We sell building sets online and want a motorised, remote-controlled car chassis as a kit.
Customers will clip our existing brick-built bodies onto it.

1. 50,000 kits a year, at a middle price.
2. The buyer builds it by hand, without tools or glue, and can take it apart again. It follows our 8 mm grid: pin holes of 4.9 mm, cross axles of 4.7 mm over the tips, studs of 4.8 mm.
3. It carries a body of 150 g. The wheel arches set a wheelbase of 168 mm and take wheels up to 56 mm across. Each body is held by eight cross axles pushed in from the sides, at 32, 64, 152 and 184 mm behind the front axle. The front four lie 8 mm below axle height, the rear four at axle height.
4. At most 140 mm wide, 280 mm long and 145 mm high with the wheels straight and leads plugged in, and 450 g with cells.
5. With the body on, it reaches 1.5 m/s on the level and climbs a ramp of 1 in 10.
6. The steering holds any angle asked for, goes from lock to lock within 0.7 s, and turns the car round inside 0.9 m.
7. It obeys our 38 kHz infrared handset, held above it. Four cars can run in one room.
8. It runs for an hour on household cells, 9 V in all. The cells are reached only with a tool, and no loose screws result.
9. The powered units will also be sold singly. At 9 V the drive unit gives 0.15 N m stalled and 350 rpm free.
10. It runs on indoor floors and clears 3 mm steps without grounding.
11. A child holding the wheels must not burn out a motor. Customers swap any electrical unit without soldering, and can't plug it in the wrong way round.
12. The packed kit survives a 0.8 m parcel drop. It meets EN 71-1 and EN 62115 for ages nine and up.

**Design reasoning**

**What the car has to push and carry**

With 400 g of chassis and 150 g of body, the car weighs 0.55 × 9.81 = 5.4 N.

- **Ramp:** 1 in 10 takes 0.54 N. I allow 3% of the weight, 0.16 N, for rolling. On a 52 mm tyre that is 0.70 × 26 = 18 mN m at the rear axle.
- **Speed:** 1.5 m/s needs 1.5 × 60 / (π × 0.052) = 550 rpm.
- **Bending:** the whole weight at mid-wheelbase gives 5.4 × 168 / 4 = 227 N mm, or 113 N mm a side.

**Where the heavy units go**

| Choice | Taken | Alternative | Why the alternative loses |
|---|---|---|---|
| Cells | six AAA | six AA | 23 g a cell instead of 11.5 g adds 69 g: 469 g, over the limit |
| Battery box | across the car | lengthwise | 63.8 mm can't go into the 32.4 mm between cross link and triangles, so the box would have to ride on the servo |
| Drive | motor above the axle, stepped up by gears | motor in line with the bevel pinion | 390 × 20/28 = 279 rpm, only 0.76 m/s |
| Rear axle | differential | solid axle | on full lock the outer wheel travels about 1.5 times as far as the inner |
| Steering | rack and pinion | arm on the servo | a 9.4 mm arm swung ±90° also lifts the link's end by 9.4 mm, which plain pins can't follow |

The servo lies lengthwise between the front rails, the box stands behind it, and the motor lies over the rear axle. The receiver stands at the tail with its infrared window facing up.

**One motor unit that suits other models too**

The drive unit must be useful alone, so it is slow and strong. A size 130 can motor (8,500 rpm, 11 mN m stalled) drives two planetary stages of 9, 12 and 33 teeth. Each gives 1 + 33/9 = 4.67, together 21.8. The output turns at 390 rpm. The ideal stall torque is 240 mN m; I expect 180 after losses.

The car needs more speed than that. A 36-tooth gear drives a 12, two 16s carry the drive down, and a 20 drives the differential's 28-tooth crown: 36/12 × 20/28 = 2.14 up. The centre distances are 24 and 16 mm, so the shafts fall on grid holes.

- **Speed:** 390 × 2.14 = 836 rpm, or 2.3 m/s free.
- **Torque:** 11 × 21.8 / 2.14 = 112 mN m ideal; I count on 75 stalled. At the 0.4 A that the fuse holds, of 1.3 A at stall, about 23 mN m remain. A warm fuse holds less, so I count on 20 against the 18 needed.

One upright beam carries the front ends of all three shafts. The gears try to twist it with at most 180 − 60 = 120 N mm. Two pins 16 mm apart tie it to a pair of triangles; with a single pin it could swing.

**Steering to full lock without collision**

The servo has the same size of can, three planetary stages and a 14:18 pair: 4.67³ × 18/14 = 131. That gives 390°/s free; I count on 350°/s, so 180° takes about 0.5 s. A potentiometer on the output lets it hold any angle.

Its 12-tooth pinion moves the rack 9.4 mm each way. The knuckle arms are 17 mm long, one more than two pitches, so that the links pass the T-beams. The wheels reach 33° one way and 35° the other. At 33° the rear axle's middle runs on a radius of 168 / tan 33° = 259 mm, and the outer front tyre sweeps a circle of about 0.73 m.

I expect 0.4 N m at stall, which is 0.4 / 0.006 = 67 N on the rack. If one wheel jams, a single link and its pin take it all. With the force 4 mm from the joint, the pin's slit leg sees at most about 45 MPa, and acetal yields at about 60.

**Joints that click and come apart**

Pins of 4.8 mm carry ribs of 4.94 mm that rub in the 4.9 mm holes. Their split ends have 5.3 mm lips that snap into recesses 0.8 mm deep. Cross axles run on their four tips in round holes and are gripped by cross holes. Bushes and moulded collars limit end float. No wheel is sprung, and there are no ball bearings: in normal running the loads are a few newtons, and the floor is flat.

**Pieces and how they are made**

At 50,000 kits, with 25 short pins and seven 9-hole beams in each, moulds pay for themselves.

| Family | Material | Process and its demands |
|---|---|---|
| Beams, frames, most connectors, rack, rims, housings | ABS | injection moulding; pockets keep beam walls near 1.2 mm |
| Pins, axles, bushes, knuckles, most gears | acetal | injection moulding; slits let pins and bushes spring |
| 12-tooth spur gears, planets, differential case | PA6 | injection moulding; mostly runs against acetal |
| Servo's output wheel | PA6-GF30 | injection moulding; carries the highest torque |
| Tyres | TPE | injection moulding, stripped off the core |
| Infrared and lamp windows | PC | injection moulding |
| Motor pinions | brass | turned and hobbed |
| Contacts | phosphor bronze | stamped in progressive dies |
| Cell springs | spring steel | coiled and nickel plated |
| Boards | FR4 | assembled circuit boards |

Can motors, switches, potentiometer, infrared module, fuses, screws and threaded inserts are bought. So will the thermal cut-outs be, which aren't in the model yet.

**Power, leads and stalled motors**

Each lead is a flat ribbon of four 1.4 mm cores: supply outside, control inside. It ends in a stackable plug. The plug's ridge lies to one side and two studs to the other, so it fits only one way round. The plug, receiver and servo pinch the ribbon in a 1.15 mm gap; in the motor a crimped band holds it.

A resettable fuse guards each motor. On AAA cells, which sag in a stall, I expect the drive motor to draw 0.9 A against a trip at 0.8 A, and the servo 0.47 A against 0.4 A. Those margins are thin: tired cells may not trip the fuse. Each can therefore needs a self-resetting thermal cut-out in series with its fuse, which opens on heat however weak the cells are. Its temperature has to come from stall tests. A type thin enough for the 2.6 mm under the servo's can, and the path of its wires in both housings, are still to be worked out.

The box's direction slider serves other models; this receiver ignores it. A four-position switch on the receiver sets the channel.

**Building it, and changing cells**

The electrical units come finished. The buyer:

1. fits the differential and bevel pinion in the rear frame, then adds the upper beams;
2. mounts the motor, the gears with their upright, and the receiver;
3. builds the front frame with rack, knuckles and links, and pins on the centred servo;
4. joins both ends with the rails, from the inside outward;
5. adds wheels, battery box and plugs.

To change cells, the box is unplugged and pulled off its four studs. Two captive M2 screws then release its shell.

**Check against the brief**

| Need | Verdict |
|---|---|
| 1 Volume, price | processes suit 50,000 a year; not costed |
| 2 Hand-built, grid | met: pins, axles and studs, with a screwdriver just for the cells; 4.9 mm holes at 8 mm pitch, except for the 17 mm arms of the knuckles |
| 3 Body and wheelbase | places and sizes met: eight cross sockets at the given places, 168 mm, 52 mm tyres; 1.5 N / 8 = 0.19 N a socket. Room for a body isn't shown. The rear four face the wheels 6 mm away, so the rear wheels come off to fit a body, and a 7.8 mm beam can't stand between. At full lock the front tyres pass the foremost two by 0.8 mm, and would strike such a beam there. I have still to ask you how thick your bodies are at these six; if they don't fit, the wheels must move outward, and the lock may have to shrink too |
| 4 Size | met: 124 × 250 mm with the wheels straight (about 141 mm wide at full lock); 117 mm high, about 131 mm over the lead loops |
| 4 Mass | 400 g estimated; to be weighed |
| 5 Speed, ramp | 2.3 m/s free, 20 mN m against 18, a thin margin; to be tested, and if the fuse trips on the ramp, the gears must step up less |
| 6 Steering | 0.73 m circle met by geometry; holding an angle, and 0.5 s from lock to lock, to be tested |
| 7 Handset | 38 kHz receiver and four channels provided; the controllers' software is still to be written |
| 8 Run time | one hour at about 3 W estimated; to be tested |
| 8 Cell access | met: two captive screws |
| 9 Drive unit alone | 0.18 N m and 390 rpm estimated; to be tested |
| 10 Steps of 3 mm | missed if the middle's sag and the tyres' squash together pass 3.1 mm: 6.1 mm under the servo when straight, 6.1 − 3 = 3.1 mm with the sag that I guess; both to be tested |
| 11 Stall | missed until each can has its cut-out, as tired cells may not trip the fuses; then to be tested, with new and tired cells |
| 11 Swapping | met: every lead unplugs, one way round |
| 12 Drop, standards | to be tested |

Ground clearance is the weakest point. The servo's belly hangs low between the rails, and play in the many pinned joints may let the middle sag by some 3 mm. On 49.5 mm tyres that would leave 4.85 − 3 = 1.85 mm, and the servo would ground on a 3 mm step. The tyres are therefore 52 mm across, which keeps 4.85 + 1.25 − 3 = 3.1 mm. In return the ramp takes 18 of the 20 mN m instead of 17, and at full lock the front wheels pass the foremost sockets by only 0.8 mm instead of 2.1 mm. That is 0.1 mm to spare over the step, on a guessed sag and before the tyres squash, and play in the knuckles still comes off the 0.8 mm; so sag and full lock must both be tried on 52 mm tyres, with a body on, before their mould is cut. If the servo grounds, the joints of the rails must be made stiffer. The front wheels also steer almost in parallel, so they scrub a little in tight turns.

I have yet to put the cut-outs into the model that follows. They hold up its release: without them a held motor can overheat.

design.py (build123d, millimetres) builds the pieces and their assembly, and ends with product, the parts list, where each made piece names the folder of its shop programs. Its other words: bodies: what moves as one, the first standing still; joins: how the copies of a body hold; joints: a tree, each at 0 in the pose drawn; loops: pins that close a linkage; couples: gears, screws, belts and cables; rolls: how it runs on the floor; cables: drawn only; order: each copy with the way it comes from, and how far; show: about six seconds of the product at work; along: threaded on before the wire is fixed; carries: the load of its use; yearly: how many are made in a year; spec: the ratings, loads, sizes and flows of such a product; drives: what moves each axis; tools: tool points with their payload. Part 1 of 3:

FILE: design.py
"""Brick-built remote-controlled car chassis: construction elements on an 8 mm grid, with drive motor, servo, battery box and receiver."""

from functools import cache
from math import acos, atan, atan2, cos, degrees, hypot, pi, radians, sin, tan

from build123d import *


# ---------------------------------------------------------------- the building system
PITCH = 8.0
WIDE, THICK = 7.4, 7.8  # a beam across its holes, and along them
HOLE = 4.9  # pin hole of the system
RECESS, RECESS_DEPTH = 6.0, 0.8  # takes a pin's collar or lip; 0.2 under the system's for a wall that fills
SEAT = THICK / 2 - RECESS_DEPTH  # from the middle of a hole to the floor of its recess
RING, SKIN, WEB = 7.2, 1.15, 1.4  # round a hole, along a beam's side, and under its pockets
PIN, SMOOTH_PIN, PIN_BORE = 4.8, 4.7, 2.9
PIN_RIB, PIN_LIP, PIN_RIDGE = 4.94, 5.3, 5.05  # over a pin's friction ribs, the lip at its end, and the low ridge that clicks in between two layers with 24 N
PIN_SLOT, PIN_SLIT, PIN_WINDOW = 1.0, (5.5, 5.0), (1.5, 9.9)  # the slit's width, its depth in a leg of one and of two layers, and the slot under the ridge
COLLAR, COLLAR_LENGTH, SUNK = 5.8, 1.5, 0.2  # the collar of an axle pin lies sunk in its recess
COLLAR_FLATS = 5.1  # leave room for the stub of the gate
AXLE, AXLE_ARM = 4.7, 1.87  # cross axle of the system
CROSS, CROSS_ARM, CROSS_CORNER = 4.66, 1.83, 0.5  # the hole that grips it
BUSH_WAIST, BUSH_FLANGE = 6.2, 1.1
STUD, STUD_HEIGHT = 4.8, 1.7
TUBE, TUBE_DEPTH = 6.58, 1.8  # four tubes grip a stud between them
DRAFT = 0.6
LEAD_IN = 0.3
DIMPLE = 0.12  # the stub of a pin gate lies so far under its face

ON_Z = (Align.CENTER, Align.CENTER, Align.MIN)
ALONG_X, ALONG_Y = (0, 90, 0), (90, 0, 0)
CUT = Mode.SUBTRACT


def row(count):
    """Centres of so many holes, about the middle one."""
    return [PITCH * (k - (count - 1) / 2) for k in range(count)]


def turned(points, axis=Axis.Z):
    """The solid that a (radius, place) outline sweeps about Z or X."""
    with BuildPart() as solid:
        with BuildSketch(Plane.XZ):
            Polygon(*(points if axis == Axis.Z else [(at, r) for r, at in points]), align=None)
        revolve(axis=axis)
    return solid.part


def block(x, y, z):
    """A box between pairs of coordinates."""
    return Solid.make_box(*(abs(b - a) for a, b in (x, y, z)), Plane((min(x), min(y), min(z))))


def prism(sketch, start, end, taper=0.0):
    """A sketch drawn from one height to another, shrinking on its way by the taper."""
    with BuildPart() as solid:
        extrude(sketch, abs(end - start), dir=(0, 0, 1))
        if taper:
            draft([face for face in solid.faces() if abs(face.normal_at().Z) < 0.5], Plane.XY, taper)
        if end < start:
            mirror(about=Plane.XY, mode=Mode.REPLACE)
    return solid.part.moved(Pos(0, 0, start))


def drafted(x, y, z, corner=0.0, taper=DRAFT):
    """A box between pairs of coordinates that shrinks from its first height to its second."""
    with BuildSketch() as plan:
        with Locations((sum(x) / 2, sum(y) / 2)):
            Rectangle(abs(x[1] - x[0]), abs(y[1] - y[0]))
        if corner:
            fillet(plan.vertices(), corner)
    return prism(plan.sketch, *z, taper)


def post(d, start, end, at=(0, 0), taper=DRAFT):
    """A round post along Z that is d across at its start, and shrinks toward its end."""
    tip = d / 2 - abs(end - start) * tan(radians(taper))
    return turned([(0, start), (d / 2, start), (tip, end), (0, end)]).moved(Pos(*at))


def dimple(gate, d=1.2):
    """The dish round a gate, in a face that looks along +Z."""
    return turned([(0, -DIMPLE), (d / 2 - DIMPLE, -DIMPLE), (d / 2, 0), (0, 0)]).moved(Pos(*gate))


@cache
def pin_hole(height=THICK):
    seat, out, lean = height / 2 - RECESS_DEPTH, height / 2 + 0.1, tan(radians(DRAFT))
    half = [(HOLE / 2 + seat * lean, seat), (RECESS / 2 - RECESS_DEPTH * lean, seat), (RECESS / 2, out), (0, out)]
    return turned([(HOLE / 2, 0), *half, *[(r, -z) for r, z in half[::-1]]])


@cache
def cross(across, arm):
    with BuildSketch() as section:
        Rectangle(2 * across, arm)
        Rectangle(arm, 2 * across)
        fillet(section.vertices().sort_by_distance((0, 0, 0))[:4], CROSS_CORNER)
        Circle(across / 2, mode=Mode.INTERSECT)
    return section.sketch


@cache
def cross_hole(length=PITCH):
    return prism(cross(CROSS, CROSS_ARM), -length / 2, length / 2)


@cache
def drawn_cross_hole(length=PITCH):
    """A cross hole for ABS, tightest in the middle, where its two cores meet."""
    with BuildPart() as hole:
        add(prism(cross(CROSS - 0.04, CROSS_ARM - 0.04), 0, length / 2, -DRAFT))
        mirror(about=Plane.XY)
    return hole.part


@cache
def pocket():
    """The waisted pockets between two holes that lie along X."""
    with BuildPart() as waist:
        add(drafted((-1.5, 1.5), (SKIN - WIDE / 2, WIDE / 2 - SKIN), (THICK / 2, WEB / 2)))
        for s in (-1, 1):
            add(post(RING, THICK / 2, 0, (s * PITCH / 2, 0), -DRAFT), mode=CUT)
        mirror(about=Plane.XY)
    return waist.part


def liftarm(*runs, crosses=()):
    """A beam through straight runs of holes, each from one (x, y) to another."""
    lines = [(Vector(a), Vector(b) - Vector(a)) for a, b in runs]
    steps = [(a, way.normalized() * PITCH, round(way.length / PITCH), degrees(atan2(way.Y, way.X))) for a, way in lines]
    holes = {(round((a + step * k).X), round((a + step * k).Y)) for a, step, n, _ in steps for k in range(n + 1)}
    with BuildPart() as beam:
        with BuildSketch() as outline:
            for a, step, n, angle in steps:
                with Locations(a + step * n / 2):
                    SlotCenterToCenter(n * PITCH, WIDE, rotation=angle)
        extrude(amount=THICK / 2, both=True, taper=DRAFT)
        with Locations(*[Location(a + step * (k + 0.5), (0, 0, angle)) for a, step, n, angle in steps for k in range(n)]):
            add(pocket(), mode=CUT)
        with Locations(*sorted(holes - set(crosses))):
            add(pin_hole(), mode=CUT)
        for place in crosses:
            with Locations(place):
                add(drawn_cross_hole(), mode=CUT)
    return beam.part


# ---------------------------------------------------------------- beams and frames
def straight_beam(count):
    return liftarm(((row(count)[0], 0), (row(count)[-1], 0)))


def make_beam_5():
    return straight_beam(5)


def make_beam_7():
    return straight_beam(7)


def make_beam_9():
    return straight_beam(9)


def make_l_beam_3x5():
    return liftarm(((0, 0), (4 * PITCH, 0)), ((0, 0), (0, 2 * PITCH)))


def make_l_beam_2x4():
    return liftarm(((0, 0), (3 * PITCH, 0)), ((0, 0), (0, PITCH)), crosses=[(3 * PITCH, 0)])


def make_t_beam():
    return liftarm(((0, -PITCH), (0, PITCH)), ((0, 0), (2 * PITCH, 0)))


def make_link():
    with BuildPart() as link:
        add(liftarm(((0, 0), (PITCH, 0)), crosses=[(0, 0)]))
        for s in (-1, 1):  # a slit lets the cross hole spring
            add(drafted((PITCH / 4, PITCH / 2), (-PIN_SLOT / 2, PIN_SLOT / 2), (s * THICK / 2, 0)), mode=CUT)
    return link.part


def make_cross_link():
    return liftarm(((0, 0), (PITCH, 0)), crosses=[(0, 0), (PITCH, 0)])


@cache
def saddle():
    """The pockets above and below a hole that crosses a bar along X."""
    with BuildPart() as room:
        add(drafted((-2.2, 2.2), (-PITCH / 2 - 0.1, PITCH / 2 + 0.1), (THICK / 2, WEB / 2)))
        Cylinder(RING / 2 - 0.1, WIDE, rotation=ALONG_X, mode=CUT)
        mirror(about=Plane.XY)
    return room.part


def make_frame():
    side, end = 2 * PITCH, 3 * PITCH
    with BuildPart() as frame:
        with BuildSketch():
            RectangleRounded(2 * side + WIDE, 2 * end + WIDE, WIDE / 2)
        extrude(amount=THICK / 2, both=True, taper=DRAFT)
        for s in (-1, 1):
            add(drafted((WIDE / 2 - side, side - WIDE / 2), (WIDE / 2 - end, end - WIDE / 2), (s * THICK / 2, 0), 0.4), mode=CUT)
        with GridLocations(2 * side, 2 * PITCH, 2, 4):
            add(pin_hole(), mode=CUT)
        with GridLocations(2 * side, 2 * PITCH, 2, 3):
            add(saddle(), mode=CUT)
            add(pin_hole(), rotation=ALONG_X, mode=CUT)
        with GridLocations(PITCH, 2 * end, 3, 2):
            add(pin_hole(), rotation=ALONG_Y, mode=CUT)
        # The inner recesses run out to the underside and the top as grooves
        for s in (-1, 1):
            with GridLocations(2 * (side - SEAT - 0.5), 2 * PITCH, 2, 3):
                add(drafted((-0.5, 0.5), (-RECESS / 2 - 0.1, RECESS / 2 + 0.1), (s * THICK / 2, 0)), mode=CUT)
            with GridLocations(PITCH, 2 * (end - SEAT - 0.5), 3, 2):
                add(drafted((-RECESS / 2 - 0.1, RECESS / 2 + 0.1), (-0.5, 0.5), (s * THICK / 2, 0)), mode=CUT)
    return frame.part


def make_i_beam():
    side = 2 * PITCH
    with BuildPart() as beam:
        with BuildSketch():
            Rectangle(2 * side, WIDE)
            with Locations((-side, 0), (side, 0)):
                SlotCenterToCenter(2 * PITCH, WIDE, rotation=90)
        extrude(amount=THICK / 2, both=True, taper=DRAFT)
        with GridLocations(2 * side, 2 * PITCH, 2, 2):
            add(pin_hole(), mode=CUT)
        with GridLocations(PITCH, 0, 3, 1):
            add(pin_hole(), rotation=ALONG_Y, mode=CUT)
        with Locations((-side, 0), (side, 0)):
            add(drafted((-2.3, 2.3), (-3.8, 3.8), (-THICK / 2, THICK / 2 - WEB), 0.5), mode=CUT)  # cored from below
    return beam.part


def make_triangle():
    side, thin = 2 * PITCH, THICK / 2
    with BuildPart() as triangle:
        with BuildSketch():
            SlotCenterToCenter(2 * side, WIDE)
            with Locations((0, PITCH)):
                SlotCenterToCenter(2 * PITCH, WIDE, rotation=90)
            for s in (-1, 1):
                with Locations((s * PITCH, PITCH)):
                    Rectangle(hypot(side, side), 3, rotation=-s * 45)
        extrude(amount=thin / 2, both=True)
        with Locations((-PITCH, 0), (0, 0), (PITCH, 0), (0, PITCH)):
            add(pin_hole(thin), mode=CUT)
        with Locations((-side, 0), (side, 0), (0, side)):
            add(cross_hole(), mode=CUT)
    return triangle.part


# ---------------------------------------------------------------- connectors
def cross_block(holes):
    """Pin holes along Z, one pitch and more from a cross hole along Y."""
    with BuildPart() as connector:
        with BuildSketch():
            with Locations((holes * PITCH / 2, 0)):
                SlotCenterToCenter(holes * PITCH, WIDE)
            with Locations((0, 0)):
                Rectangle(THICK, WIDE)
        extrude(amount=THICK / 2, both=True, taper=DRAFT)
        with BuildSketch(Plane.XZ):
            with Locations((2 * PITCH, 0)):
                SlotCenterToCenter(4 * PITCH, THICK - 0.1)
        extrude(amount=PITCH, both=True, mode=Mode.INTERSECT)
        with Locations(*[(PITCH * (k + 1), 0) for k in range(holes)]):
            add(pin_hole(), mode=CUT)
        add(cross_hole(), rotation=ALONG_Y, mode=CUT)
    return connector.part


SHORT_GATE, CONNECTOR_GATE = (7.0, WIDE / 2, 0), (14.0, -WIDE / 2, 0)  # in dimples on their flanks


def make_short_connector():
    with BuildPart() as connector:
        add(cross_block(1))
        with Locations(SHORT_GATE):
            add(dimple((0, 0, 0), 1), rotation=(-90, 0, 0), mode=CUT)
        with BuildSketch(Plane.XZ):  # the waist between the two cheeks of the cross hole
            with Locations((-PITCH / 4, 0)):
                Rectangle(PITCH, PITCH + 1)
            with Locations((PITCH, 0)):
                SlotCenterToCenter(2 * PITCH, WIDE - 0.5, mode=CUT)
        extrude(amount=WIDE / 2 - WEB, both=True, mode=CUT)
    return connector.part


def make_connector_3():
    with BuildPart() as connector:
        add(cross_block(2))
        with Locations(CONNECTOR_GATE):
            add(dimple((0, 0, 0), 1), rotation=ALONG_Y, mode=CUT)
        with Locations((1.5 * PITCH, 0)):
            add(pocket(), mode=CUT)
    return connector.part


def tee_block(stem):
    """Two pin holes along Z, side by side on Y, and a stem along X that is so many pitches long."""
    with BuildPart() as connector:
        with BuildSketch():
            SlotCenterToCenter(PITCH, WIDE, rotation=90)
            with Locations((stem * PITCH / 2 + THICK / 4, 0)):
                Rectangle(stem * PITCH + THICK / 2, WIDE)
        extrude(amount=THICK / 2, both=True, taper=DRAFT)
        with BuildSketch(Plane.XZ):
            SlotCenterToCenter(2 * stem * PITCH, THICK - 0.1)
        extrude(amount=2 * PITCH, both=True, mode=Mode.INTERSECT)
        with GridLocations(0, PITCH, 1, 2):
            add(pin_hole(), mode=CUT)
    return connector.part


def make_double_connector():
    with BuildPart() as connector:
        add(tee_block(1))
        with Locations((PITCH, 0)):
            add(cross_hole(), rotation=ALONG_Y, mode=CUT)
    return connector.part


def make_long_connector():
    with BuildPart() as connector:
        add(tee_block(2))
        with Locations((PITCH, 0), (2 * PITCH, 0)):
            add(pin_hole(), rotation=ALONG_Y, mode=CUT)
    return connector.part


def joiner_bore():
    """Half the joiner's bore, from its middle along X."""
    end, seat, lean = PITCH - 0.1, PITCH / 2 + SEAT, tan(radians(DRAFT))
    return turned([(0, 0), (HOLE / 2, 0), (HOLE / 2 + seat * lean, seat), (RECESS / 2, seat), (RECESS / 2, end), (0, end)], Axis.X)


def joiner_slot():
    """The room for the lips of two pins, open below."""
    r = PIN_LIP / 2 + 0.05
    with BuildPart() as slot:
        with BuildSketch(Plane.YZ):
            Circle(r)
            Rectangle(2 * r, WIDE, align=(Align.CENTER, Align.MAX))
        extrude(amount=PITCH / 2 - SEAT, both=True)
    return slot.part


def make_round_joiner():
    with BuildPart() as joiner:
        Cylinder(THICK / 2, 2 * PITCH - 0.2, rotation=ALONG_X)
        for angle in (0, 180):
            add(joiner_bore(), rotation=(0, 0, angle), mode=CUT)
        add(joiner_slot(), mode=CUT)
    return joiner.part


JOINER_WEB = 0.8  # stops both axles in its middle


def make_axle_joiner():
    length = 2 * PITCH - 0.2
    with BuildPart() as joiner:
        with BuildSketch(Plane.YZ):
            Circle(WIDE / 2)
            with GridLocations(WIDE - 0.6, WIDE - 0.6, 2, 2):
                RectangleRounded(2.8, 2.8, 0.5, mode=CUT)
        extrude(amount=length / 2, both=True)
        for s in (-1, 1):
            add(prism(cross(CROSS, CROSS_ARM), s * JOINER_WEB / 2, s * length), rotation=ALONG_X, mode=CUT)
    return joiner.part


@cache
def spool():
    """A bush's body along X, with its cross hole and the slits that let it spring."""
    end, waist = THICK / 2, THICK / 2 - BUSH_FLANGE
    with BuildPart() as body:
        add(turned([(0, -end), (WIDE / 2, -end), (WIDE / 2, -waist), (BUSH_WAIST / 2, -waist + 0.2),
                    (BUSH_WAIST / 2, waist - 0.2), (WIDE / 2, waist), (WIDE / 2, end), (0, end)], Axis.X))
        add(cross_hole(), rotation=ALONG_X, mode=CUT)
        with BuildSketch():
            SlotOverall(2 * waist - 0.6, PIN_SLOT)
        extrude(amount=WIDE, both=True, mode=CUT)
    return body.part


def make_bush():
    with BuildPart() as bush:
        add(spool())
        with BuildSketch(Plane.YZ.offset(THICK / 2)):
            with GridLocations(WIDE - 0.8, WIDE - 0.8, 2, 2):  # four notches in one flange
                Rectangle(2.2, 2.2)
        extrude(amount=-BUSH_FLANGE - 0.1, mode=CUT)
    return bush.part


# ---------------------------------------------------------------- pins and axles, all along X
def pin_bore(layers):
    return turned([(0, 0), (PIN_BORE / 2, 0), (PIN_BORE / 2 + layers * PITCH * tan(radians(DRAFT)), layers * PITCH), (0, layers * PITCH)], Axis.X)


@cache
def leg(layers, friction=True, collar=True):
    """A split pin from x = 0 through one or two layers. Its lip snaps into the far recess, goes in with 14 N and comes out over a 45 degree flank with 23 N."""
    r, ends = (PIN if friction else SMOOTH_PIN) / 2, [PITCH * (k + 1) - 0.1 for k in range(layers)]
    crests = [PIN_RIDGE / 2] * (layers - 1) + [PIN_LIP / 2]
    foot = [(COLLAR / 2, 0), (COLLAR / 2, COLLAR_LENGTH / 2), (r, COLLAR_LENGTH / 2)] if collar else [(r, 0)]
    lips = [point for end, crest in zip(ends, crests) for point in ((r, end - 0.6 - max(crest - r, 0.25)), (crest, end - 0.6), (crest, end - 0.45), (r, end))]
    with BuildPart() as pin:
        add(turned([(0, 0), *foot, *lips, (0, ends[-1])], Axis.X))
        add(pin_bore(layers), mode=CUT)
        add([block((0, COLLAR_LENGTH), (s * COLLAR_FLATS / 2, s * COLLAR), (-COLLAR, COLLAR)) for s in (-1, 1)], mode=CUT)
        with BuildSketch(Plane.YZ.offset(COLLAR_LENGTH)):  # the lips run out toward the slit, so that they pass the hole when it closes
            Circle(COLLAR)
            SlotOverall(PIN_LIP + 0.04, 2 * r + 0.04, mode=CUT)
        extrude(amount=ends[-1], mode=CUT)
        if friction:
            with Locations(*[(PITCH * (k + 0.5), s * (PIN_RIB / 2 - 0.3), 0) for k in range(layers) for s in (-1, 1)]):
                Cylinder(0.3, PITCH / 2, rotation=ALONG_X)
        with BuildSketch():
            with Locations((ends[-1], 0)):
                SlotOverall(2 * PIN_SLIT[layers - 1], PIN_SLOT)
            if layers > 1:
                with Locations((sum(PIN_WINDOW) / 2, 0)):
                    SlotOverall(PIN_WINDOW[1] - PIN_WINDOW[0], PIN_SLOT)
        extrude(amount=PIN, both=True, mode=CUT)
    return pin.part


def shaft(start, end, blunt=False):
    """A length of cross axle with rounded ends; blunt leaves its start square."""
    r = AXLE / 2 + 0.05
    first = [(r, start)] if blunt else [(r - 0.7, start), (r - 0.25, start + 0.25), (r, start + 0.8)]
    with BuildPart() as axle:
        add(prism(cross(AXLE, AXLE_ARM), start, end), rotation=ALONG_X)
        add(turned([(0, start), *first, (r, end - 0.8), (r - 0.25, end - 0.25), (r - 0.7, end), (0, end)], Axis.X), mode=Mode.INTERSECT)
    return axle.part


def plain_axle(count):
    return shaft(-count * PITCH / 2 + 0.2, count * PITCH / 2 - 0.2)


def make_axle_3():
    return plain_axle(3)


def make_axle_4():
    return plain_axle(4)


def make_axle_5():
    return plain_axle(5)


def make_axle_10():
    return plain_axle(10)


def make_half_shaft():  # its collar lies shut in between the recesses of frame and rail
    end = 2 * PITCH - JOINER_WEB / 2
    with BuildPart() as axle:
        add(shaft(-end, end))
        Cylinder(COLLAR / 2, COLLAR_LENGTH, rotation=ALONG_X)
    return axle.part


def make_stub_axle():
    with BuildPart() as axle:
        add(shaft(0.5, 4 * PITCH - 0.2, blunt=True))
        with Locations((PITCH / 2 - SEAT - 0.5, 0, 0)):
            Cylinder(COLLAR / 2, 0.8, rotation=ALONG_X)
    return axle.part


def make_pinion_axle():
    with BuildPart() as axle:
        add(plain_axle(4))
        with Locations((PITCH / 2 + SEAT + 0.5, 0, 0)):
            Cylinder(COLLAR / 2, 0.8, rotation=ALONG_X)
    return axle.part


def make_pin():
    with BuildPart() as pin:
        add(leg(1))
        add(leg(1), rotation=(0, 0, 180))
    return pin.part


def make_long_pin():
    with BuildPart() as pin:
        add(leg(2))
        add(leg(1), rotation=(0, 0, 180))
    return pin.part


def make_body_pin():
    with BuildPart() as pin:
        add(leg(2))
        with Locations((-THICK / 2, 0, 0)):
            add(spool())
    return pin.part


def axle_pin(round_end):
    with BuildPart() as pin:
        add(round_end)
        Cylinder(PIN_BORE / 2 + 0.3, COLLAR_LENGTH / 2, rotation=ALONG_X, align=ON_Z)
        split(bisect_by=Plane.YZ.offset(SUNK))
        add(shaft(-SUNK, PITCH - 0.1, blunt=True), rotation=(0, 0, 180))
    return pin.part


def make_axle_pin():
    return axle_pin(leg(1))


def make_smooth_axle_pin():
    return axle_pin(leg(1, friction=False))


def make_long_axle_pin():
    return axle_pin(leg(2))


def make_half_pin():
    with BuildPart() as pin:
        add(leg(1, friction=False))
        add(turned([(PIN_BORE / 2, 0), (STUD / 2, 0), (STUD / 2, LEAD_IN - STUD_HEIGHT), (STUD / 2 - LEAD_IN, -STUD_HEIGHT),
                    (PIN_BORE / 2, -STUD_HEIGHT)], Axis.X))
    return pin.part


@cache
def eye(*angles):
    """A barrel round a pin hole along Z, with a round shoulder at each of the angles."""
    with BuildPart() as barrel:
        with BuildSketch():
            Circle(WIDE / 2)
        extrude(amount=THICK / 2, both=True, taper=DRAFT)
        for angle in angles:
            add(turned([(0, 0), (WIDE / 2 - 0.2, 0), (WIDE / 2 - 0.2, PITCH / 2), (0, PITCH / 2)], Axis.X), rotation=(0, 0, angle))
        add(pin_hole(), mode=CUT)
    return barrel.part


def make_eye_pin():
    with BuildPart() as pin:
        add(eye(0))
        with Locations((PITCH / 2, 0, 0)):
            add(leg(1))
    return pin.part


def make_hub():
    with BuildPart() as hub:
        add(eye(0, 90))
        for angle in (0, 90):
            add(shaft(PITCH / 2, 1.5 * PITCH - 0.1, blunt=True), rotation=(0, 0, angle))
    return hub.part


ARM = 17.0  # from the kingpin to the link's pin: 1 more than two pitches, so that the links pass the T-beams at full lock


def make_knuckle():
    with BuildPart() as knuckle:
        with BuildSketch():
            RectangleRounded(THICK, ARM + WIDE, 2.4)
        extrude(amount=WIDE / 2, both=True, taper=DRAFT)
        with BuildSketch(Plane.YZ):  # rounded to swing past the rack's end
            RectangleRounded(ARM + WIDE + 0.1, WIDE + 0.1, 2.9)
        extrude(amount=PITCH, both=True, mode=Mode.INTERSECT)
        with GridLocations(0, ARM, 1, 2):
            Cylinder(COLLAR / 2, PITCH, rotation=ALONG_X)
            with PolarLocations(PITCH / 2, 2):
                add(leg(1, friction=False, collar=False))
            add(pin_hole(), mode=CUT)
        add(pin_hole(), rotation=ALONG_X, mode=CUT)
    return knuckle.part


# ---------------------------------------------------------------- gears
MODULE, FINE = 1.0, 0.5  # of the system's gears, and of the planetary stages
PRESSURE = radians(20)
STRONG, SHIFT = radians(25), 0.2  # pressure angle inside motor and servo, and the shift of each pinion there, which its mate gives up
ADDENDUM, DEDENDUM, BACKLASH = 0.85, 1.2, 0.2  # in modules
LAND = 2.0  # half the straight middle of a double bevel's teeth
BIG, SMALL, SPUR, PINION, CROWN, BEVEL = 36, 12, 16, 20, 28, 12  # teeth
HUB_GATE, BIG_GATE = (1.8, 1.8, THICK / 2), (2.0, 4.4, -THICK / 2)  # pin gates beside the cross holes; the large gear's lies on its free face, outside the bush


def flank(teeth, module, tip=ADDENDUM, root=DEDENDUM, thin=BACKLASH / 2, pressure=PRESSURE, shift=0.0):
    """(radius, half angle) up one involute flank: root, start of the curve, its middle, tip."""
    pitch = teeth * module / 2
    base, low, high = pitch * cos(pressure), pitch - (root - shift) * module, pitch + (tip + shift) * module
    roll = lambda r: tan(acos(base / r)) - acos(base / r)
    half = lambda r: (pi / 2 - thin + 2 * shift * tan(pressure)) / teeth + roll(pitch) - roll(max(r, base))
    start = max(base, low + 0.2 * module)
    return [(r, half(r)) for r in (low, start, (start + high) / 2, high)]


def bevel_flank(teeth, mate, depth, **form):
    """The flank of a bevel gear's tooth in the plane that lies so far from the apex."""
    cone = atan(teeth / mate)
    back = hypot(teeth, mate) * MODULE / 2 / cos(cone)
    return [(r * cos(cone) * depth / (back - r * sin(cone)), a / cos(cone)) for r, a in flank(teeth / cos(cone), MODULE, **form)]


def toothed(teeth, points):
    """The outline of a wheel with one tooth on +X."""
    with BuildSketch() as outline:
        with BuildLine():
            for k in range(teeth):
                at = lambda n, side, k=k: (points[n][0] * cos(2 * pi * k / teeth + side * points[n][1]),
                                           points[n][0] * sin(2 * pi * k / teeth + side * points[n][1]))
                Line(at(0, -1), at(1, -1))
                ThreePointArc(at(1, -1), at(2, -1), at(3, -1))
                Line(at(3, -1), at(3, 1))
                ThreePointArc(at(3, 1), at(2, 1), at(1, 1))
                Polyline(at(1, 1), at(0, 1), at(0, -1, k + 1))
        make_face()
    return outline.sketch


def coned(teeth, *sections):
    """Teeth ruled through (height, flank) sections."""
    return Solid.make_loft([toothed(teeth, points).wire().moved(Pos(0, 0, z)) for z, points in sections], ruled=True)


def double_bevel(teeth, shrink):
    """Straight teeth in the middle that run to a cone at both faces."""
    middle = flank(teeth, MODULE)
    face = [(r * shrink, a) for r, a in middle]
    return coned(teeth, (-THICK / 2, face), (-LAND, middle), (LAND, middle), (THICK / 2, face))


def make_gear_12():
    with BuildPart() as gear:
        add(double_bevel(SMALL, 0.8))
        add([cross_hole(), dimple(HUB_GATE)], mode=CUT)
    return gear.part


def make_gear_20():
    apex = CROWN * MODULE / 2
    with BuildPart() as gear:
        add(double_bevel(PINION, (apex + LAND - THICK / 2) / apex))
        with BuildSketch(mode=Mode.PRIVATE) as dish:
            Circle(6.4)
            Circle(RING / 2, mode=CUT)
        for s in (-1, 1):
            add(prism(dish.sketch, s * THICK / 2, s * WEB / 2, DRAFT), mode=CUT)
        add([cross_hole(), dimple(HUB_GATE)], mode=CUT)
    return gear.part


def make_gear_36():
    rim = 14.0
    with BuildPart() as gear:
        add(double_bevel(BIG, 0.91))
        with BuildSketch(mode=Mode.PRIVATE) as windows:
            Circle(rim)
            SlotCenterToCenter(2 * PITCH, WIDE, mode=CUT)
            SlotCenterToCenter(2 * PITCH, WIDE, rotation=90, mode=CUT)
            Rectangle(2 * rim, 2.4, mode=CUT)
            Rectangle(2.4, 2 * rim, mode=CUT)
            fillet(windows.vertices(), 0.5)
        add([prism(window, s * THICK / 2, 0, DRAFT) for window in windows.faces() for s in (-1, 1)], mode=CUT)
        with Locations((-PITCH, 0), (PITCH, 0)):
            add(pin_hole(), mode=CUT)
        with GridLocations(0, PITCH, 1, 3):
            add(cross_hole(), mode=CUT)
        with Locations(BIG_GATE):
            add(dimple((0, 0, 0), 1.8), rotation=(180, 0, 0), mode=CUT)
    return gear.part


def make_gear_16():
    face = 3.8
    with BuildPart() as gear:
        extrude(toothed(SPUR, flank(SPUR, MODULE)), face / 2, both=True)
        Cylinder(RECESS / 2 + 0.3, THICK)
        with PolarLocations(4.7, 4, 45):
            Cylinder(1.0, face, mode=CUT)
        add([cross_hole(), dimple(HUB_GATE)], mode=CUT)
    return gear.part


TOE, BACK = PITCH / 2 + 0.1, PITCH - 0.1  # a single bevel's faces, from its apex
BEVEL_BLANK = [(0, TOE), (6.6, TOE), (6.6, 5.4), (5.0, 7.0), (5.0, BACK), (0, BACK)]
BEVEL_GATE = (*HUB_GATE[:2], BACK)


def make_bevel_12():  # its apex is the origin
    with BuildPart() as gear:
        add(coned(BEVEL, *[(z, bevel_flank(BEVEL, BEVEL, z)) for z in (TOE, BACK)]))
        add(turned(BEVEL_BLANK), mode=Mode.INTERSECT)
        add(turned([(0, TOE), (3.2, TOE), (3.2, 7.0), *BEVEL_BLANK[3:]]))
        add([cross_hole(2 * PITCH + 1), dimple(BEVEL_GATE)], mode=CUT)
    return gear.part


CROWN_RADIUS, CASE_RADIUS, CASE_END, CASE_PEG = 14.4, 10.8, 1.5 * PITCH - 0.1, 2.8


def case_window(side):
    """Half the room for the bevels, open to one side of X."""
    with BuildPart() as room:
        add(drafted((-PITCH - 0.1, PITCH + 0.1), (-9.3, PITCH + 0.1), (side * (CASE_RADIUS + 0.1), 0), 0.8), rotation=ALONG_X)
        add(block((side * 3.6, side * (CASE_RADIUS + 0.1)), (-CASE_RADIUS - 0.1, 0), (-PITCH + 0.6, PITCH - 0.6)))
    return room.part


def make_differential():  # along Z, with the crown's teeth on the -Z side
    crown = dict(pressure=radians(24), tip=0.75, root=0.95, thin=0.16)
    with BuildPart() as case:
        add(coned(CROWN, *[(-z, bevel_flank(CROWN, PINION, z, **crown)) for z in (CASE_END, 7.0)]))
        add(turned([(0, -CASE_END), (CROWN_RADIUS, -CASE_END), (CROWN_RADIUS, -9.0), (13.6, -8.4), (12.3, -8.4), (12.2, -9.6), (0, -9.6)]), mode=Mode.INTERSECT)
        add(turned([(0, -CASE_END), (CROWN_RADIUS, -CASE_END), (CROWN_RADIUS, -10.9), (CASE_RADIUS, -10.9), (CASE_RADIUS, -PITCH),
                    (CASE_RADIUS - 0.2, CASE_END - 1.5), (CASE_RADIUS - 1.2, CASE_END - 1.2), (RING / 2 + 0.5, CASE_END - 1.2),
                    (RING / 2, CASE_END), (0, CASE_END)]))
        add([case_window(s) for s in (-1, 1)], mode=CUT)
        add(turned([(0, 4.3), (CASE_PEG / 2 - LEAD_IN, 4.3), (CASE_PEG / 2, 4.6), (CASE_PEG / 2, PITCH + 0.5), (0, PITCH + 0.5)]), rotation=(-90, 0, 0))
        Cylinder(HOLE / 2, 2 * CASE_END, mode=CUT)
    return case.part


RACK_TEETH = 12
RACK_LINE = PITCH - SMALL * MODULE / 2  # the pitch line above the rack's middle


def make_rack():
    end, step = 3 * PITCH, pi * MODULE
    top, floor = RACK_LINE + ADDENDUM * MODULE, RACK_LINE - DEDENDUM * MODULE
    half = lambda z: (step / 2 - BACKLASH * MODULE / 2) / 2 - (z - RACK_LINE) * tan(PRESSURE)
    middles = [step * (k - (RACK_TEETH - 1) / 2) for k in range(RACK_TEETH)]
    teeth = [(x + s * half(z), z) for x in middles for s, z in ((-1, floor), (-1, top), (1, top), (1, floor))][2:-2]
    with BuildPart() as rack:
        with BuildSketch():
            SlotCenterToCenter(2 * end, WIDE)
        extrude(amount=THICK / 2, both=True, taper=DRAFT)
        with BuildSketch(Plane.XZ):
            Polygon((middles[0] - 2, THICK / 2), (middles[0] - 1.8, top), *teeth, (middles[-1] + 1.8, top), (middles[-1] + 2, THICK / 2), align=None)
        extrude(amount=WIDE, both=True, mode=CUT)
        with Locations((-end, 0), (end, 0)):
            add(pin_hole(), mode=CUT)
        with Locations(*[(x, 0) for x in row(5)]):
            add(drafted((-3.4, 3.4), (-2.3, 2.3), (-THICK / 2, floor - WEB), 0.5), mode=CUT)  # cored from below
    return rack.part


# ---------------------------------------------------------------- wheels, about Z
TYRE, TYRE_WIDTH, RIM = 52.0, 20.0, 30.4  # the tyre keeps 3.1 under the servo when the car's middle sags by 3
RIM_SEAT, RIM_WALL, RIM_LIP, RIM_HUB = 28.4, 1.2, 1.2, 12.0
RIM_WEB, RIM_DISH = -3.0, 2.0  # where the spokes end, and how far the hub stands back
TREAD_BLOCKS, TREAD_DEPTH, TREAD_GROOVE = 26, 0.8, 0.7
ZIGZAGS = ((1.2, 2.3), (4.1, 5.2))  # how far the inner and the outer groove swing from the tread's middle
BEAD = RIM_SEAT - 0.6  # stretched by 2% on its seat, which carries the torque


def make_rim():  # its spokes lie on the -Z side
    end, bore = TYRE_WIDTH / 2, RIM_SEAT / 2 - RIM_WALL
    face, tip = RIM_DISH - end, RIM_HUB - end
    with BuildPart() as rim:
        add(turned([(bore + 0.4, -end), (RIM / 2, -end), (RIM / 2, RIM_LIP - end), (RIM_SEAT / 2, RIM_LIP - end),
                    (RIM_SEAT / 2, end - RIM_LIP), (RIM / 2, end - RIM_LIP), (RIM / 2, end), (bore + 0.4, end),
                    (bore + 0.1, end - 1), (bore - 0.1, RIM_WEB), (bore, 1 - end)]))
        add(turned([(0, face), (RING / 2, face), (RING / 2 + 0.1, RIM_WEB), (RING / 2, tip), (0, tip)]))
        with BuildSketch(Plane.XY.offset(RIM_WEB)):
            with PolarLocations(8.3, 6):
                with Locations(Location((0, 1.2), 5), Location((0, -1.2), -5)):
                    Rectangle(10.2, 1.1)
        extrude(amount=face + 0.5 - RIM_WEB, taper=DRAFT)
        add(post(2 * bore + 0.4, RIM_WEB, RIM_WEB - SKIN, taper=0))
        with Locations((0, 0, RIM_WEB)):
            add(drawn_cross_hole(RIM_HUB), mode=CUT)
    return rim.part


def make_tyre():
    r, end, wall = TYRE / 2, TYRE_WIDTH / 2, 2.6
    step = 2 * pi * r / TREAD_BLOCKS
    with BuildSketch() as grooves:  # one pitch of the tread, laid flat: a hexagon between two zigzag ribs, and shoulder blocks
        for s in (-1, 1):
            for near, far in ZIGZAGS:
                path = [(-step / 2, s * near), (0, s * far), (step / 2, s * near)]
                Polygon(*[(u, v - s * TREAD_GROOVE * 0.55) for u, v in path][::s], *[(u, v + s * TREAD_GROOVE * 0.55) for u, v in path][::-s], align=None)
        Rectangle(step - 0.02, TYRE_WIDTH, mode=Mode.INTERSECT)
        with Locations((step / 2 - TREAD_GROOVE / 2 - 0.01, 0)):
            Rectangle(TREAD_GROOVE, 2 * ZIGZAGS[0][0] + 0.3)
        for s in (-1, 1):
            with Locations((0, s * (ZIGZAGS[1][1] + end + 1) / 2)):
                Rectangle(TREAD_GROOVE, end + 1 - ZIGZAGS[1][1])
    floor = Plane((r - TREAD_DEPTH, 0, 0), x_dir=(0, 1, 0), z_dir=(1, 0, 0))
    with BuildPart() as cutter:
        extrude(floor * grooves.sketch, 2)
    with BuildPart() as tyre:
        with BuildSketch(Plane.XZ) as section:
            half = [(r, 4), (r - 0.3, end - 0.9), (r - 1.4, end), (RIM / 2, end), (RIM / 2, end - RIM_LIP), (BEAD / 2, end - RIM_LIP),
                    (BEAD / 2, end - wall - 0.8), (RIM / 2 + 1, end - wall), (r - wall - 2, end - wall), (r - wall - 0.3, end - wall - 1.7)]
            Polygon(*half, *[(u, -v) for u, v in half[::-1]], align=None)
        revolve(axis=Axis.Z)
        with PolarLocations(0, TREAD_BLOCKS):
            add(cutter.part, mode=CUT)
    return tyre.part


# ---------------------------------------------------------------- gearing of motor and servo, about Z, which points to the can motor
SUN, PLANET, ANNULUS, PLANETS = 9, 12, 33, 3  # teeth, and planets of a stage
SERVO_PINION, SERVO_WHEEL = 14, 18  # of the system's module
# Forms of the teeth, in modules; the contact ratio is 1.17 between sun and planet, 1.3 at the ring and 1.4 in the servo's last pair
DRIVER, DRIVEN = dict(pressure=STRONG, shift=SHIFT, tip=1.0), dict(pressure=STRONG, shift=-SHIFT, tip=1.0)
SUN_TEETH, PLANET_TEETH, RING_GAPS = DRIVER | dict(tip=0.8, root=1.25), DRIVEN | dict(root=1.1), DRIVEN | dict(tip=1.2, root=0.6, thin=-BACKLASH / 2)
ORBIT = (SUN + PLANET) * FINE / 2
STAGE, DISC, FACE, PEG = 4.6, 1.2, 3.1, 2.3
GEARBOX, GEARBOX_CORNER, DISC_BORE, GATE_FLAT = 20.4, 8.0, 18.0, 8.4
PLANET_GATE, RING_GATE = (1.9, 0, FACE), 9.85  # a planet's pin gate, and the floor of the groove for a ring's or plate's
PLATE = 1.7
KEYWAY, KEYWAY_FLOOR = 1.4, 10.3  # in the corners of rings and plate
CAN, CAN_FLATS, CAN_LENGTH, CAN_SHAFT = 20.1, 15.1, 25.0, 2.0  # a can motor of size 130
CAN_BOSS, CAN_END, CAN_TAIL, CAN_TERMINAL = 6.15, 8.0, 1.5, 7.0
FUSE, FUSE_THICK, FUSE_LEGS = 6.9, 2.4, 5.1
TAG_X, TAG_Y, TAG_Z = 11.7, (-0.5, -FUSE_LEGS / 2), 22.0  # one tag takes a core, the other a leg of the fuse
TAPE = (13.0, 0.2, 23.0)
CORE, WIRE = 1.4, 0.5  # one of the four cores of a lead, and the wires inside the servo
PINCH = 1.15  # the gap that grips a lead in a plug, the receiver and the servo
KNURL = 2.02  # the knurled end of the can motor's shaft, which the pinion is pressed on
SOCKET, SOCKET_BORE = 6.6, 6.8  # the output's journal, and its bearing
UNIT = 3 * PITCH - 0.2  # across motor and servo
UNIT_LENGTH, SHELL = 7 * PITCH - 0.1, 1.2
BARB, LATCH, LATCH_WIDTH, LATCH_LENGTH, LATCH_PLAY = 0.5, 1.1, 4.0, 9.0, 0.2


def fine_wheel(teeth, form, start, end):
    return prism(toothed(teeth, flank(teeth, FINE, **form)), start, end)


def gearbox_outline(play=0.0):
    with BuildSketch() as outline:
        RectangleRounded(GEARBOX + 2 * play, GEARBOX + 2 * play, GEARBOX_CORNER + play)
    return outline.sketch


def keyed_outline():
    with BuildSketch() as outline:
        add(gearbox_outline())
        with PolarLocations(KEYWAY_FLOOR + 1, 4, 45):
            Rectangle(2, KEYWAY, mode=CUT)
        with Locations((RING_GATE + 1, 0)):
            Rectangle(2, 2, mode=CUT)
    return outline.sketch


def make_planet():
    with BuildPart() as planet:
        add(fine_wheel(PLANET, PLANET_TEETH, 0, FACE))
        Cylinder(PEG / 2 + 0.1, FACE, align=ON_Z, mode=CUT)
        add(dimple(PLANET_GATE, 0.9), mode=CUT)
    return planet.part


def make_ring_gear():
    gaps = toothed(ANNULUS, flank(ANNULUS, FINE, **RING_GAPS))
    with BuildPart() as ring:
        extrude(keyed_outline(), STAGE)
        add(prism(gaps, 0, STAGE), rotation=(0, 0, 180 / ANNULUS), mode=CUT)
        Cylinder(DISC_BORE / 2, DISC, align=ON_Z, mode=CUT)
    return ring.part


def make_motor_plate():
    with BuildPart() as plate:
        extrude(keyed_outline(), PLATE)
        Cylinder(CAN_BOSS / 2 + 0.08, PLATE, align=ON_Z, mode=CUT)
    return plate.part


@cache
def spider():
    """A planet carrier's disc and pegs."""
    with BuildPart() as carrier:
        add(post(DISC_BORE - 0.2, 0.1, DISC - 0.1, taper=0))
        add(block((-PITCH, PITCH), (GATE_FLAT, DISC_BORE), (0, DISC)), mode=CUT)  # keeps the gate's stub off the ring
        with PolarLocations(ORBIT, PLANETS):
            add(turned([(0, 0.5), (PEG / 2, 0.5), (PEG / 2, STAGE - 0.6), (PEG / 2 - LEAD_IN, STAGE - 0.3), (0, STAGE - 0.3)]))
    return carrier.part


def make_carrier():  # with the sun of the next stage
    with BuildPart() as carrier:
        add(spider())
        add(fine_wheel(SUN, SUN_TEETH, -FACE - 0.2, 0.5))
        add(post(1.6, DISC, 1 - FACE), mode=CUT)
    return carrier.part


NOSE = 8.9  # the solid ends of the motor


def make_output_carrier():
    with BuildPart() as carrier:
        add(spider())
        add(post(SOCKET, 0.5, 0.2 - NOSE))
        add(prism(cross(CROSS, CROSS_ARM), -NOSE, PITCH - NOSE), mode=CUT)
    return carrier.part


SERVO_CAP, SERVO_FACE, SENSOR_SHAFT = 9.5, 2.7, 3.98
SERVO_GEARS = SERVO_CAP + SERVO_FACE + 0.1  # where its planetary stages begin
WHEEL_GATE = (0, 0, SERVO_GEARS + 2.6)  # in the end of the sensor's shaft


def make_servo_carrier():
    with BuildPart() as carrier:
        add(spider())
        add(prism(toothed(SERVO_PINION, flank(SERVO_PINION, MODULE, **DRIVER)), -SERVO_FACE, 0.5))
        add(post(RECESS - 0.2, 0, -SERVO_FACE - 1.4, taper=0))
        add(post(RECESS - 2.6, DISC, -SERVO_FACE), mode=CUT)
    return carrier.part


def sensor_shaft(play, start, end):
    with BuildSketch() as section:
        Circle(SENSOR_SHAFT / 2 + play)
        with Locations((0, SENSOR_SHAFT / 2 + play)):
            Rectangle(SENSOR_SHAFT, 1.0, mode=CUT)
    return prism(section.sketch, start, end)


def make_servo_wheel():
    with BuildPart() as wheel:
        add(prism(toothed(SERVO_WHEEL, flank(SERVO_WHEEL, MODULE, **DRIVEN)), SERVO_CAP + 0.1, SERVO_GEARS - 0.15))
        add(post(SOCKET, SERVO_GEARS - 0.1, 0.2))
        add(sensor_shaft(0, SERVO_CAP + 1, WHEEL_GATE[2]))
        chamfer(wheel.faces().sort_by(Axis.Z)[-1].edges(), LEAD_IN)
        add([prism(cross(CROSS, CROSS_ARM), 0, PITCH), dimple(WHEEL_GATE, 1.8)], mode=CUT)
    return wheel.part


SENSOR, SENSOR_HEIGHT, SENSOR_ROTOR, SENSOR_PINS = 11.0, 2.1, 6.0, (-2.0, 0.0, 2.0)


def make_sensor_body():
    with BuildPart() as body:
        with BuildSketch():
            RectangleRounded(SENSOR, SENSOR, 1)
        extrude(amount=SENSOR_HEIGHT)
        Cylinder(SENSOR_ROTOR / 2 + 0.03, SENSOR_HEIGHT, align=ON_Z, mode=CUT)
        with Locations(*[(x, SENSOR / 2 + 0.7, SENSOR_HEIGHT - 0.3) for x in SENSOR_PINS]):
            Box(1, 1.6, 0.3, align=ON_Z)
    return body.part


def make_sensor_rotor():
    with BuildPart() as rotor:
        Cylinder(SENSOR_ROTOR / 2, SENSOR_HEIGHT, align=ON_Z)
        add(sensor_shaft(0.01, 0, SENSOR_HEIGHT), mode=CUT)
    return rotor.part


@cache
def can_shell():
    with BuildPart() as can:
        with BuildSketch():
            Circle(CAN / 2)
            Rectangle(CAN, CAN_FLATS, mode=Mode.INTERSECT)
        extrude(amount=CAN_LENGTH)
        fillet(can.faces().sort_by(Axis.Z)[0].edges(), 1)
        add(post(CAN_BOSS, 0, 0.1 - PLATE, taper=0))
        add(post(CAN_END, CAN_LENGTH, CAN_LENGTH + CAN_TAIL, taper=0))
        add(post(CAN_SHAFT + 0.06, -PLATE, CAN_LENGTH + 1, taper=0), mode=CUT)
    return can.part


def make_motor_can():  # with its tags at one side
    with BuildPart() as can:
        add(can_shell())
        for y in TAG_Y:
            add(block((CAN / 2 - 1, TAG_X + 0.5), (y - 0.6, y + 0.6), (TAG_Z, TAG_Z + 0.3)))
    return can.part


def make_servo_can():  # with its tags at the end
    with BuildPart() as can:
        add(can_shell())
        with Locations((-CAN_TERMINAL, 0, CAN_LENGTH), (CAN_TERMINAL, 0, CAN_LENGTH)):
            Box(0.3, 2, CAN_TAIL - 0.2, align=ON_Z)
    return can.part


def make_armature():
    with BuildPart() as rotor:
        add(post(CAN_SHAFT, -PLATE - 0.2, CAN_LENGTH + 0.9, taper=0))
        add(post(KNURL, -PLATE - FACE - 0.2, -PLATE - 0.2, taper=0))
        chamfer(rotor.edges().sort_by(Axis.Z)[0], LEAD_IN)
    return rotor.part


def make_motor_pinion():
    with BuildPart() as pinion:
        add(fine_wheel(SUN, SUN_TEETH, 0, FACE))
        Cylinder(CAN_SHAFT / 2, FACE, align=ON_Z, mode=CUT)
    return pinion.part


def make_fuse():  # its origin lies between the tips of its legs
    middle = -FUSE / 2 - 2
    with BuildPart() as fuse:
        with Locations((0, 0, middle)):
            Cylinder(FUSE / 2, FUSE_THICK, rotation=ALONG_X)
        fillet(fuse.edges().filter_by(GeomType.CIRCLE), 0.8)
        for s in (-1, 1):
            add(post(0.5, middle, 0, (0, s * FUSE_LEGS / 2), 0))
    return fuse.part


def make_tape():  # sticks the servo's board to its can
    with BuildPart() as tape:
        Box(*TAPE, align=(Align.CENTER, Align.MIN, Align.MIN))
    return tape.part


# ---------------------------------------------------------------- drive motor: Z from its face to its tail, X across its wide side
MOTOR_WIDE, MOTOR_STEP, MOTOR_CROWN, MOTOR_SEAM, MOTOR_STAGES = 30.8, 16.0, 18.5, 22.0, 2
MOTOR_TAIL, MOTOR_SHOULDER = UNIT_LENGTH - NOSE, 6 * PITCH
MOTOR_CAN = NOSE + MOTOR_STAGES * STAGE + PLATE
CUP_BORE, CUP_RIM, CUP_FLOOR, CUP_LEAD_IN = CAN_END + 0.15, MOTOR_CAN + CAN_LENGTH + 0.3, MOTOR_TAIL - 0.5, 0.4  # the cup that centres the can by its rear boss
MOTOR_LEAD, LEAD_SLOT = 12.65, (CORE + 0.1, 4 * CORE + 0.2)  # where its lead leaves, and the slot that it is threaded through
LEAD_STOP, STOP_WALL, STOP_X = (PINCH, 4 * CORE, 2.0), 0.3, MOTOR_LEAD - 0.2  # the inside of the band that is crimped on the lead behind that slot, its wall and its place


def motor_outline(inset=0.0):
    x, y = MOTOR_WIDE / 2, UNIT / 2
    quarter = [(x, 2.2), (x - 0.6, 2.8), (x - 1.0, 5.4), (x - 3.4, 9.4), (x - 6.4, y - 0.4), (x - 9.4, y)]
    if not inset:  # a low step along each edge of the flats
        quarter.insert(-1, (x - 9.2, y - 0.25))
    half = [*quarter, *[(-u, v) for u, v in quarter[::-1]]]
    with BuildSketch() as outline:
        Polygon(*half, *[(-u, -v) for u, v in half], align=None)
        if inset:
            offset(amount=-inset, kind=Kind.INTERSECTION)
    return outline.sketch


def side_socket(face):
    """A pin hole along X, one layer deep under a face."""
    return pin_hole().moved(Location((face - THICK / 2 * (1 if face > 0 else -1), 0, 0), ALONG_X))


@cache
def lug_block():
    """An end of the motor from its face at z = 0, with four pin holes across it and four in it."""
    with BuildPart() as end:
        with BuildSketch(Plane.XZ):
            with Locations((0, PITCH / 2)):
                RectangleRounded(UNIT, THICK, 3.2)
        extrude(amount=UNIT / 2, both=True, taper=DRAFT)
        add(prism(gearbox_outline((UNIT - GEARBOX) / 2 - 0.1), PITCH / 2, NOSE))
        with GridLocations(2 * PITCH, 2 * PITCH, 2, 2):
            with Locations((0, 0, PITCH / 2)):
                add(pin_hole(), rotation=ALONG_Y, mode=CUT)
        for sx in (-1, 1):
            for sy in (-1, 1):  # room for the lips of the pins
                add(drafted((sx * 5.0, sx * 11.0), (sy * 3.8, sy * (PITCH - SEAT)), (0, PITCH - 0.9)), mode=CUT)
            with Locations((sx * PITCH, 0, PITCH / 2)):
                add(pin_hole(), mode=CUT)
            add(block((sx * 5.0, sx * UNIT), (-3, 3), (PITCH / 2 + SEAT, PITCH + 0.1)), mode=CUT)
            add(post(HOLE, 0, PITCH - 0.5, (0, sx * PITCH)), mode=CUT)
    return end.part


def latch(x, y, start):
    """A springy arm along Z whose outer face lies at x, with a barb beyond it."""
    s, end = (1 if x > 0 else -1), start + LATCH_LENGTH
    with BuildPart() as arm:
        with BuildSketch(Plane.XZ.offset(-y)):
            Polygon((x - s * (LATCH + 0.1), start - 1), (x, start - 1), (x, end - 2), (x + s * (BARB + 0.1), end - 2), (x + s * (BARB + 0.1), end - 1.5),
                    (x - s * 0.2, end), (x - s * LATCH, end), align=None)
        extrude(amount=LATCH_WIDTH / 2, both=True)
    return arm.part


def latch_window(x, y, start, reach=UNIT):
    end = start + LATCH_LENGTH
    return block((x, reach if x > 0 else -reach), (y - LATCH_WIDTH / 2 - 0.2, y + LATCH_WIDTH / 2 + 0.2), (end - 2 - LATCH_PLAY, end + LATCH_PLAY))


MOTOR_LATCH = MOTOR_WIDE / 2 - SHELL - 0.2

def motor_tongue(play=0.0):
    """The nose's flat tongues, which lie in notches of the body and set the two to each other."""
    with BuildPart() as tongues:
        with BuildSketch(Plane.XZ):
            Polygon((-7.5 - play, MOTOR_SEAM - 1), (7.5 + play, MOTOR_SEAM - 1), (5.5 + play, MOTOR_SEAM + 2.5 + play), (-5.5 - play, MOTOR_SEAM + 2.5 + play), align=None)
        extrude(amount=UNIT, both=True)
    return tongues.part


def make_motor_nose():
    with BuildPart() as collar:
        add([prism(motor_outline(), MOTOR_CROWN, end, DRAFT) for end in (MOTOR_STEP, MOTOR_SEAM)])
        add(turned([(0, MOTOR_STEP), (UNIT / 2 + 0.6, MOTOR_STEP), (MOTOR_WIDE / 2 + 0.4, MOTOR_CROWN), (MOTOR_WIDE / 2 + 0.4, MOTOR_SEAM), (0, MOTOR_SEAM)]), mode=Mode.INTERSECT)
    with BuildPart() as tongues:
        add(prism(motor_outline(), MOTOR_CROWN, MOTOR_SEAM + 3, DRAFT))
        add(prism(motor_outline(SHELL + 0.2), MOTOR_CROWN, MOTOR_SEAM + 3, -DRAFT), mode=CUT)
        add(motor_tongue(), mode=Mode.INTERSECT)
    with BuildPart() as nose:
        add(lug_block())
        add(prism(gearbox_outline((UNIT - GEARBOX) / 2 - 0.1), NOSE, MOTOR_STEP + 1))
        add([collar.part, tongues.part])
        add([latch(s * MOTOR_LATCH, 0, MOTOR_SEAM) for s in (-1, 1)])
        add(prism(gearbox_outline(0.05), NOSE, MOTOR_SEAM, -DRAFT), mode=CUT)
        add(post(SOCKET_BORE, NOSE, 0), mode=CUT)
    return nose.part


def make_motor_body():
    with BuildPart() as body:
        add(prism(motor_outline(), MOTOR_SEAM, MOTOR_SHOULDER, DRAFT))
        add(prism(motor_outline(SHELL), MOTOR_SEAM, MOTOR_TAIL, DRAFT), mode=CUT)
        with Locations(Location((0, 0, UNIT_LENGTH + 0.1), (180, 0, 0))):
            add(lug_block())
        for s in (-1, 1):
            for x in (-3.5, 3.5):  # ribs that keep the can from turning
                add(drafted((x - 0.6, x + 0.6), (s * (CAN_FLATS / 2 + 0.02), s * (UNIT / 2 - 0.7)), (MOTOR_TAIL + 0.5, MOTOR_TAIL - 12)))
            add(latch_window(s * (MOTOR_LATCH - 0.5), 0, MOTOR_SEAM), mode=CUT)
        bore, root = CUP_BORE / 2, MOTOR_TAIL + 0.5
        add(turned([(0, CUP_FLOOR), (bore, CUP_FLOOR), (bore, CUP_RIM + CUP_LEAD_IN), (bore + CUP_LEAD_IN, CUP_RIM), (bore + SHELL - 0.1, CUP_RIM), (bore + SHELL, root), (0, root)]))
        add(post(HOLE, UNIT_LENGTH, MOTOR_TAIL + 1.2), mode=CUT)
        add(motor_tongue(0.1), mode=CUT)
        with BuildSketch(Plane.XY.offset(MOTOR_TAIL)):
            with Locations((MOTOR_LEAD, 0)):
                SlotOverall(*LEAD_SLOT[::-1], rotation=90)
        extrude(amount=MOTOR_SHOULDER - MOTOR_TAIL, mode=CUT)
    return body.part


def make_lead_stop():
    thick, wide, length = LEAD_STOP
    with BuildPart() as band:
        with BuildSketch():
            SlotOverall(wide + 2 * STOP_WALL, thick + 2 * STOP_WALL, rotation=90)
            SlotOverall(wide, thick, rotation=90, mode=CUT)
        extrude(amount=length)
    return band.part


# ---------------------------------------------------------------- servo: Z from its face to its tail, Y up, the origin on its output
BELLY, DRUM, SERVO_STAGES = -2 * PITCH, 3 * PITCH, 3  # the can's axis, and the drum's length
DECK = BELLY + UNIT / 2
SERVO_CAN = SERVO_GEARS + SERVO_STAGES * STAGE + PLATE
SERVO_TAIL = SERVO_CAN + CAN_LENGTH + CAN_TAIL + 0.1
SERVO_LUGS = (4.5 * PITCH, 6.5 * PITCH)
SERVO_ROOM, DRUM_ROOM, SERVO_LATCH, SERVO_LATCH_Y = 10.65, 10.2, 10.5, -6.3
SHELF, SERVO_BOARD = BELLY + CAN_FLATS / 2 + TAPE[1], (19.6, 23.0, 0.8)
SHELF_END = SERVO_CAN + 0.8 + SERVO_BOARD[1]
DRUM_STEP, DRUM_STEPS = 0.3, (16, 55, 72)  # depth and angles of the steps along the drum
LEAD_RIB, LEAD_WINDOW = (47.2, 48.8), (BELLY + 2, BELLY + 6.4)  # the ramp of the rib that pinches the lead on the board, and the lead's way out


def drum_outline():
    """The upper half of the drum, with a raised band along its crown and two steps down each side."""
    r, low = UNIT / 2, UNIT / 2 - DRUM_STEP
    on = lambda radius, angle: (radius * cos(radians(angle)), radius * sin(radians(angle)))
    first, second, band = DRUM_STEPS
    with BuildSketch() as outline:
        with BuildLine():
            ThreePointArc(on(r, 0), on(r, first / 2), on(r, first))
            Line(on(r, first), on(low, first + 1))
            ThreePointArc(on(low, first + 1), on((low + r) / 2, (first + second) / 2), on(r, second))
            Line(on(r, second), on(low, second + 1))
            ThreePointArc(on(low, second + 1), on(low, (second + band) / 2), on(low, band - 1))
            Line(on(low, band - 1), on(r, band))
            ThreePointArc(on(r, band), on(r, (band + 90) / 2), on(r, 90))
            Polyline(on(r, 90), (0, 0), on(r, 0))
        make_face()
        mirror(about=Plane.YZ)
    return outline.sketch


def servo_outline(top=True, stepped=False):
    with BuildSketch() as outline:
        with Locations((0, BELLY)):
            RectangleRounded(UNIT, UNIT, GEARBOX_CORNER + 1.5)
        with Locations((0, BELLY)):
            Rectangle(UNIT, -BELLY if top else UNIT / 2, align=(Align.CENTER, Align.MIN))
        if top and stepped:
            add(drum_outline())
        elif top:
            Circle(UNIT / 2)
    return outline.sketch


def servo_tongue(play=0.0):
    with BuildPart() as tongue:
        with BuildSketch(Plane.XZ.offset(-UNIT / 2 - 1)):
            Polygon((-5 - play, 2), (5 + play, 2), (4.4 + play, SERVO_CAP), (3 + play, SERVO_CAP + 3.5 + play), (-3 - play, SERVO_CAP + 3.5 + play), (-4.4 - play, SERVO_CAP), align=None)
        extrude(amount=4)
    return tongue.part


def lip_room(side, y):
    """The pocket behind a side socket of the cap, for the lip of its pin."""
    return drafted((side * 3.8, side * (PITCH - SEAT)), (y - 3.1, y + 3.1), (SERVO_CAP, 0.9))


def make_servo_cap():
    with BuildPart() as tongue:
        add(turned([(DRUM_ROOM, 2), (UNIT / 2 - 0.1, 2), (UNIT / 2 + 0.2, 3.5), (UNIT / 2 + 0.3, SERVO_CAP - 0.8), (UNIT / 2, DRUM), (DRUM_ROOM + 0.3, DRUM)]))
        add(servo_tongue(), mode=Mode.INTERSECT)
    with BuildPart() as cap:
        add(prism(servo_outline(), SERVO_CAP, 0.1, DRAFT))
        chamfer(cap.faces().sort_by(Axis.Z)[0].edges(), 0.8)
        add(tongue.part)
        for s in (-1, 1):
            add(latch(s * SERVO_LATCH, SERVO_LATCH_Y, SERVO_CAP))
            for y in (0, BELLY):
                with Locations((0, y, PITCH / 2)):
                    add(side_socket(s * UNIT / 2), mode=CUT)
                add(lip_room(s, y), mode=CUT)
            add(drafted((s * 4.2, s * 9.6), (-12, -4.2), (0, SERVO_CAP - 1.5), 1), mode=CUT)
            add(drafted((s * 3.9, s * 7.3), (4.0, 7.4), (0, SERVO_CAP - 1.5), 0.8), mode=CUT)
            add(drafted((s * 3.9, s * 7.5), (BELLY - 7.6, BELLY - 4.0), (0, SERVO_CAP - 1.5), 0.8), mode=CUT)
        for y in (PITCH, -PITCH, BELLY - PITCH):
            add(post(HOLE, 0, SERVO_CAP - 1.5, (0, y)), mode=CUT)
        with Locations((0, BELLY, PITCH / 2)):
            add(pin_hole(), mode=CUT)
        add(post(RECESS, PITCH - 0.1, SERVO_CAP, (0, BELLY), -DRAFT), mode=CUT)
        add(post(SOCKET_BORE, SERVO_CAP, 0), mode=CUT)
        add(drafted((-PITCH / 2, PITCH / 2), (-1.8, 1.8), (SERVO_CAP, 0.9)), mode=CUT)  # no wall is left between the bearing and the lips
    return cap.part


@cache
def servo_room():
    with BuildSketch() as belly:
        with Locations((0, BELLY)):
            add(gearbox_outline(SERVO_ROOM - GEARBOX / 2))
    with BuildPart() as room:
        add(prism(belly.sketch, SERVO_CAP, SERVO_TAIL, DRAFT))
        add(post(2 * DRUM_ROOM, SERVO_CAP, DRUM - SHELL - 0.3))
        add(drafted((-SERVO_ROOM, SERVO_ROOM), (SHELF - 0.3, 0), (SERVO_CAP, DRUM - SHELL - 0.3)))
        add(drafted((-SERVO_ROOM + 0.1, SERVO_ROOM - 0.1), (SHELF - 0.4, SHELF + SERVO_BOARD[2] + 0.5), (SERVO_CAP, SHELF_END + 0.1), taper=0.5))
        add(drafted((-9.3, 9.3), (SHELF, DECK - 0.8), (SERVO_CAP, SERVO_TAIL)))
    return room.part
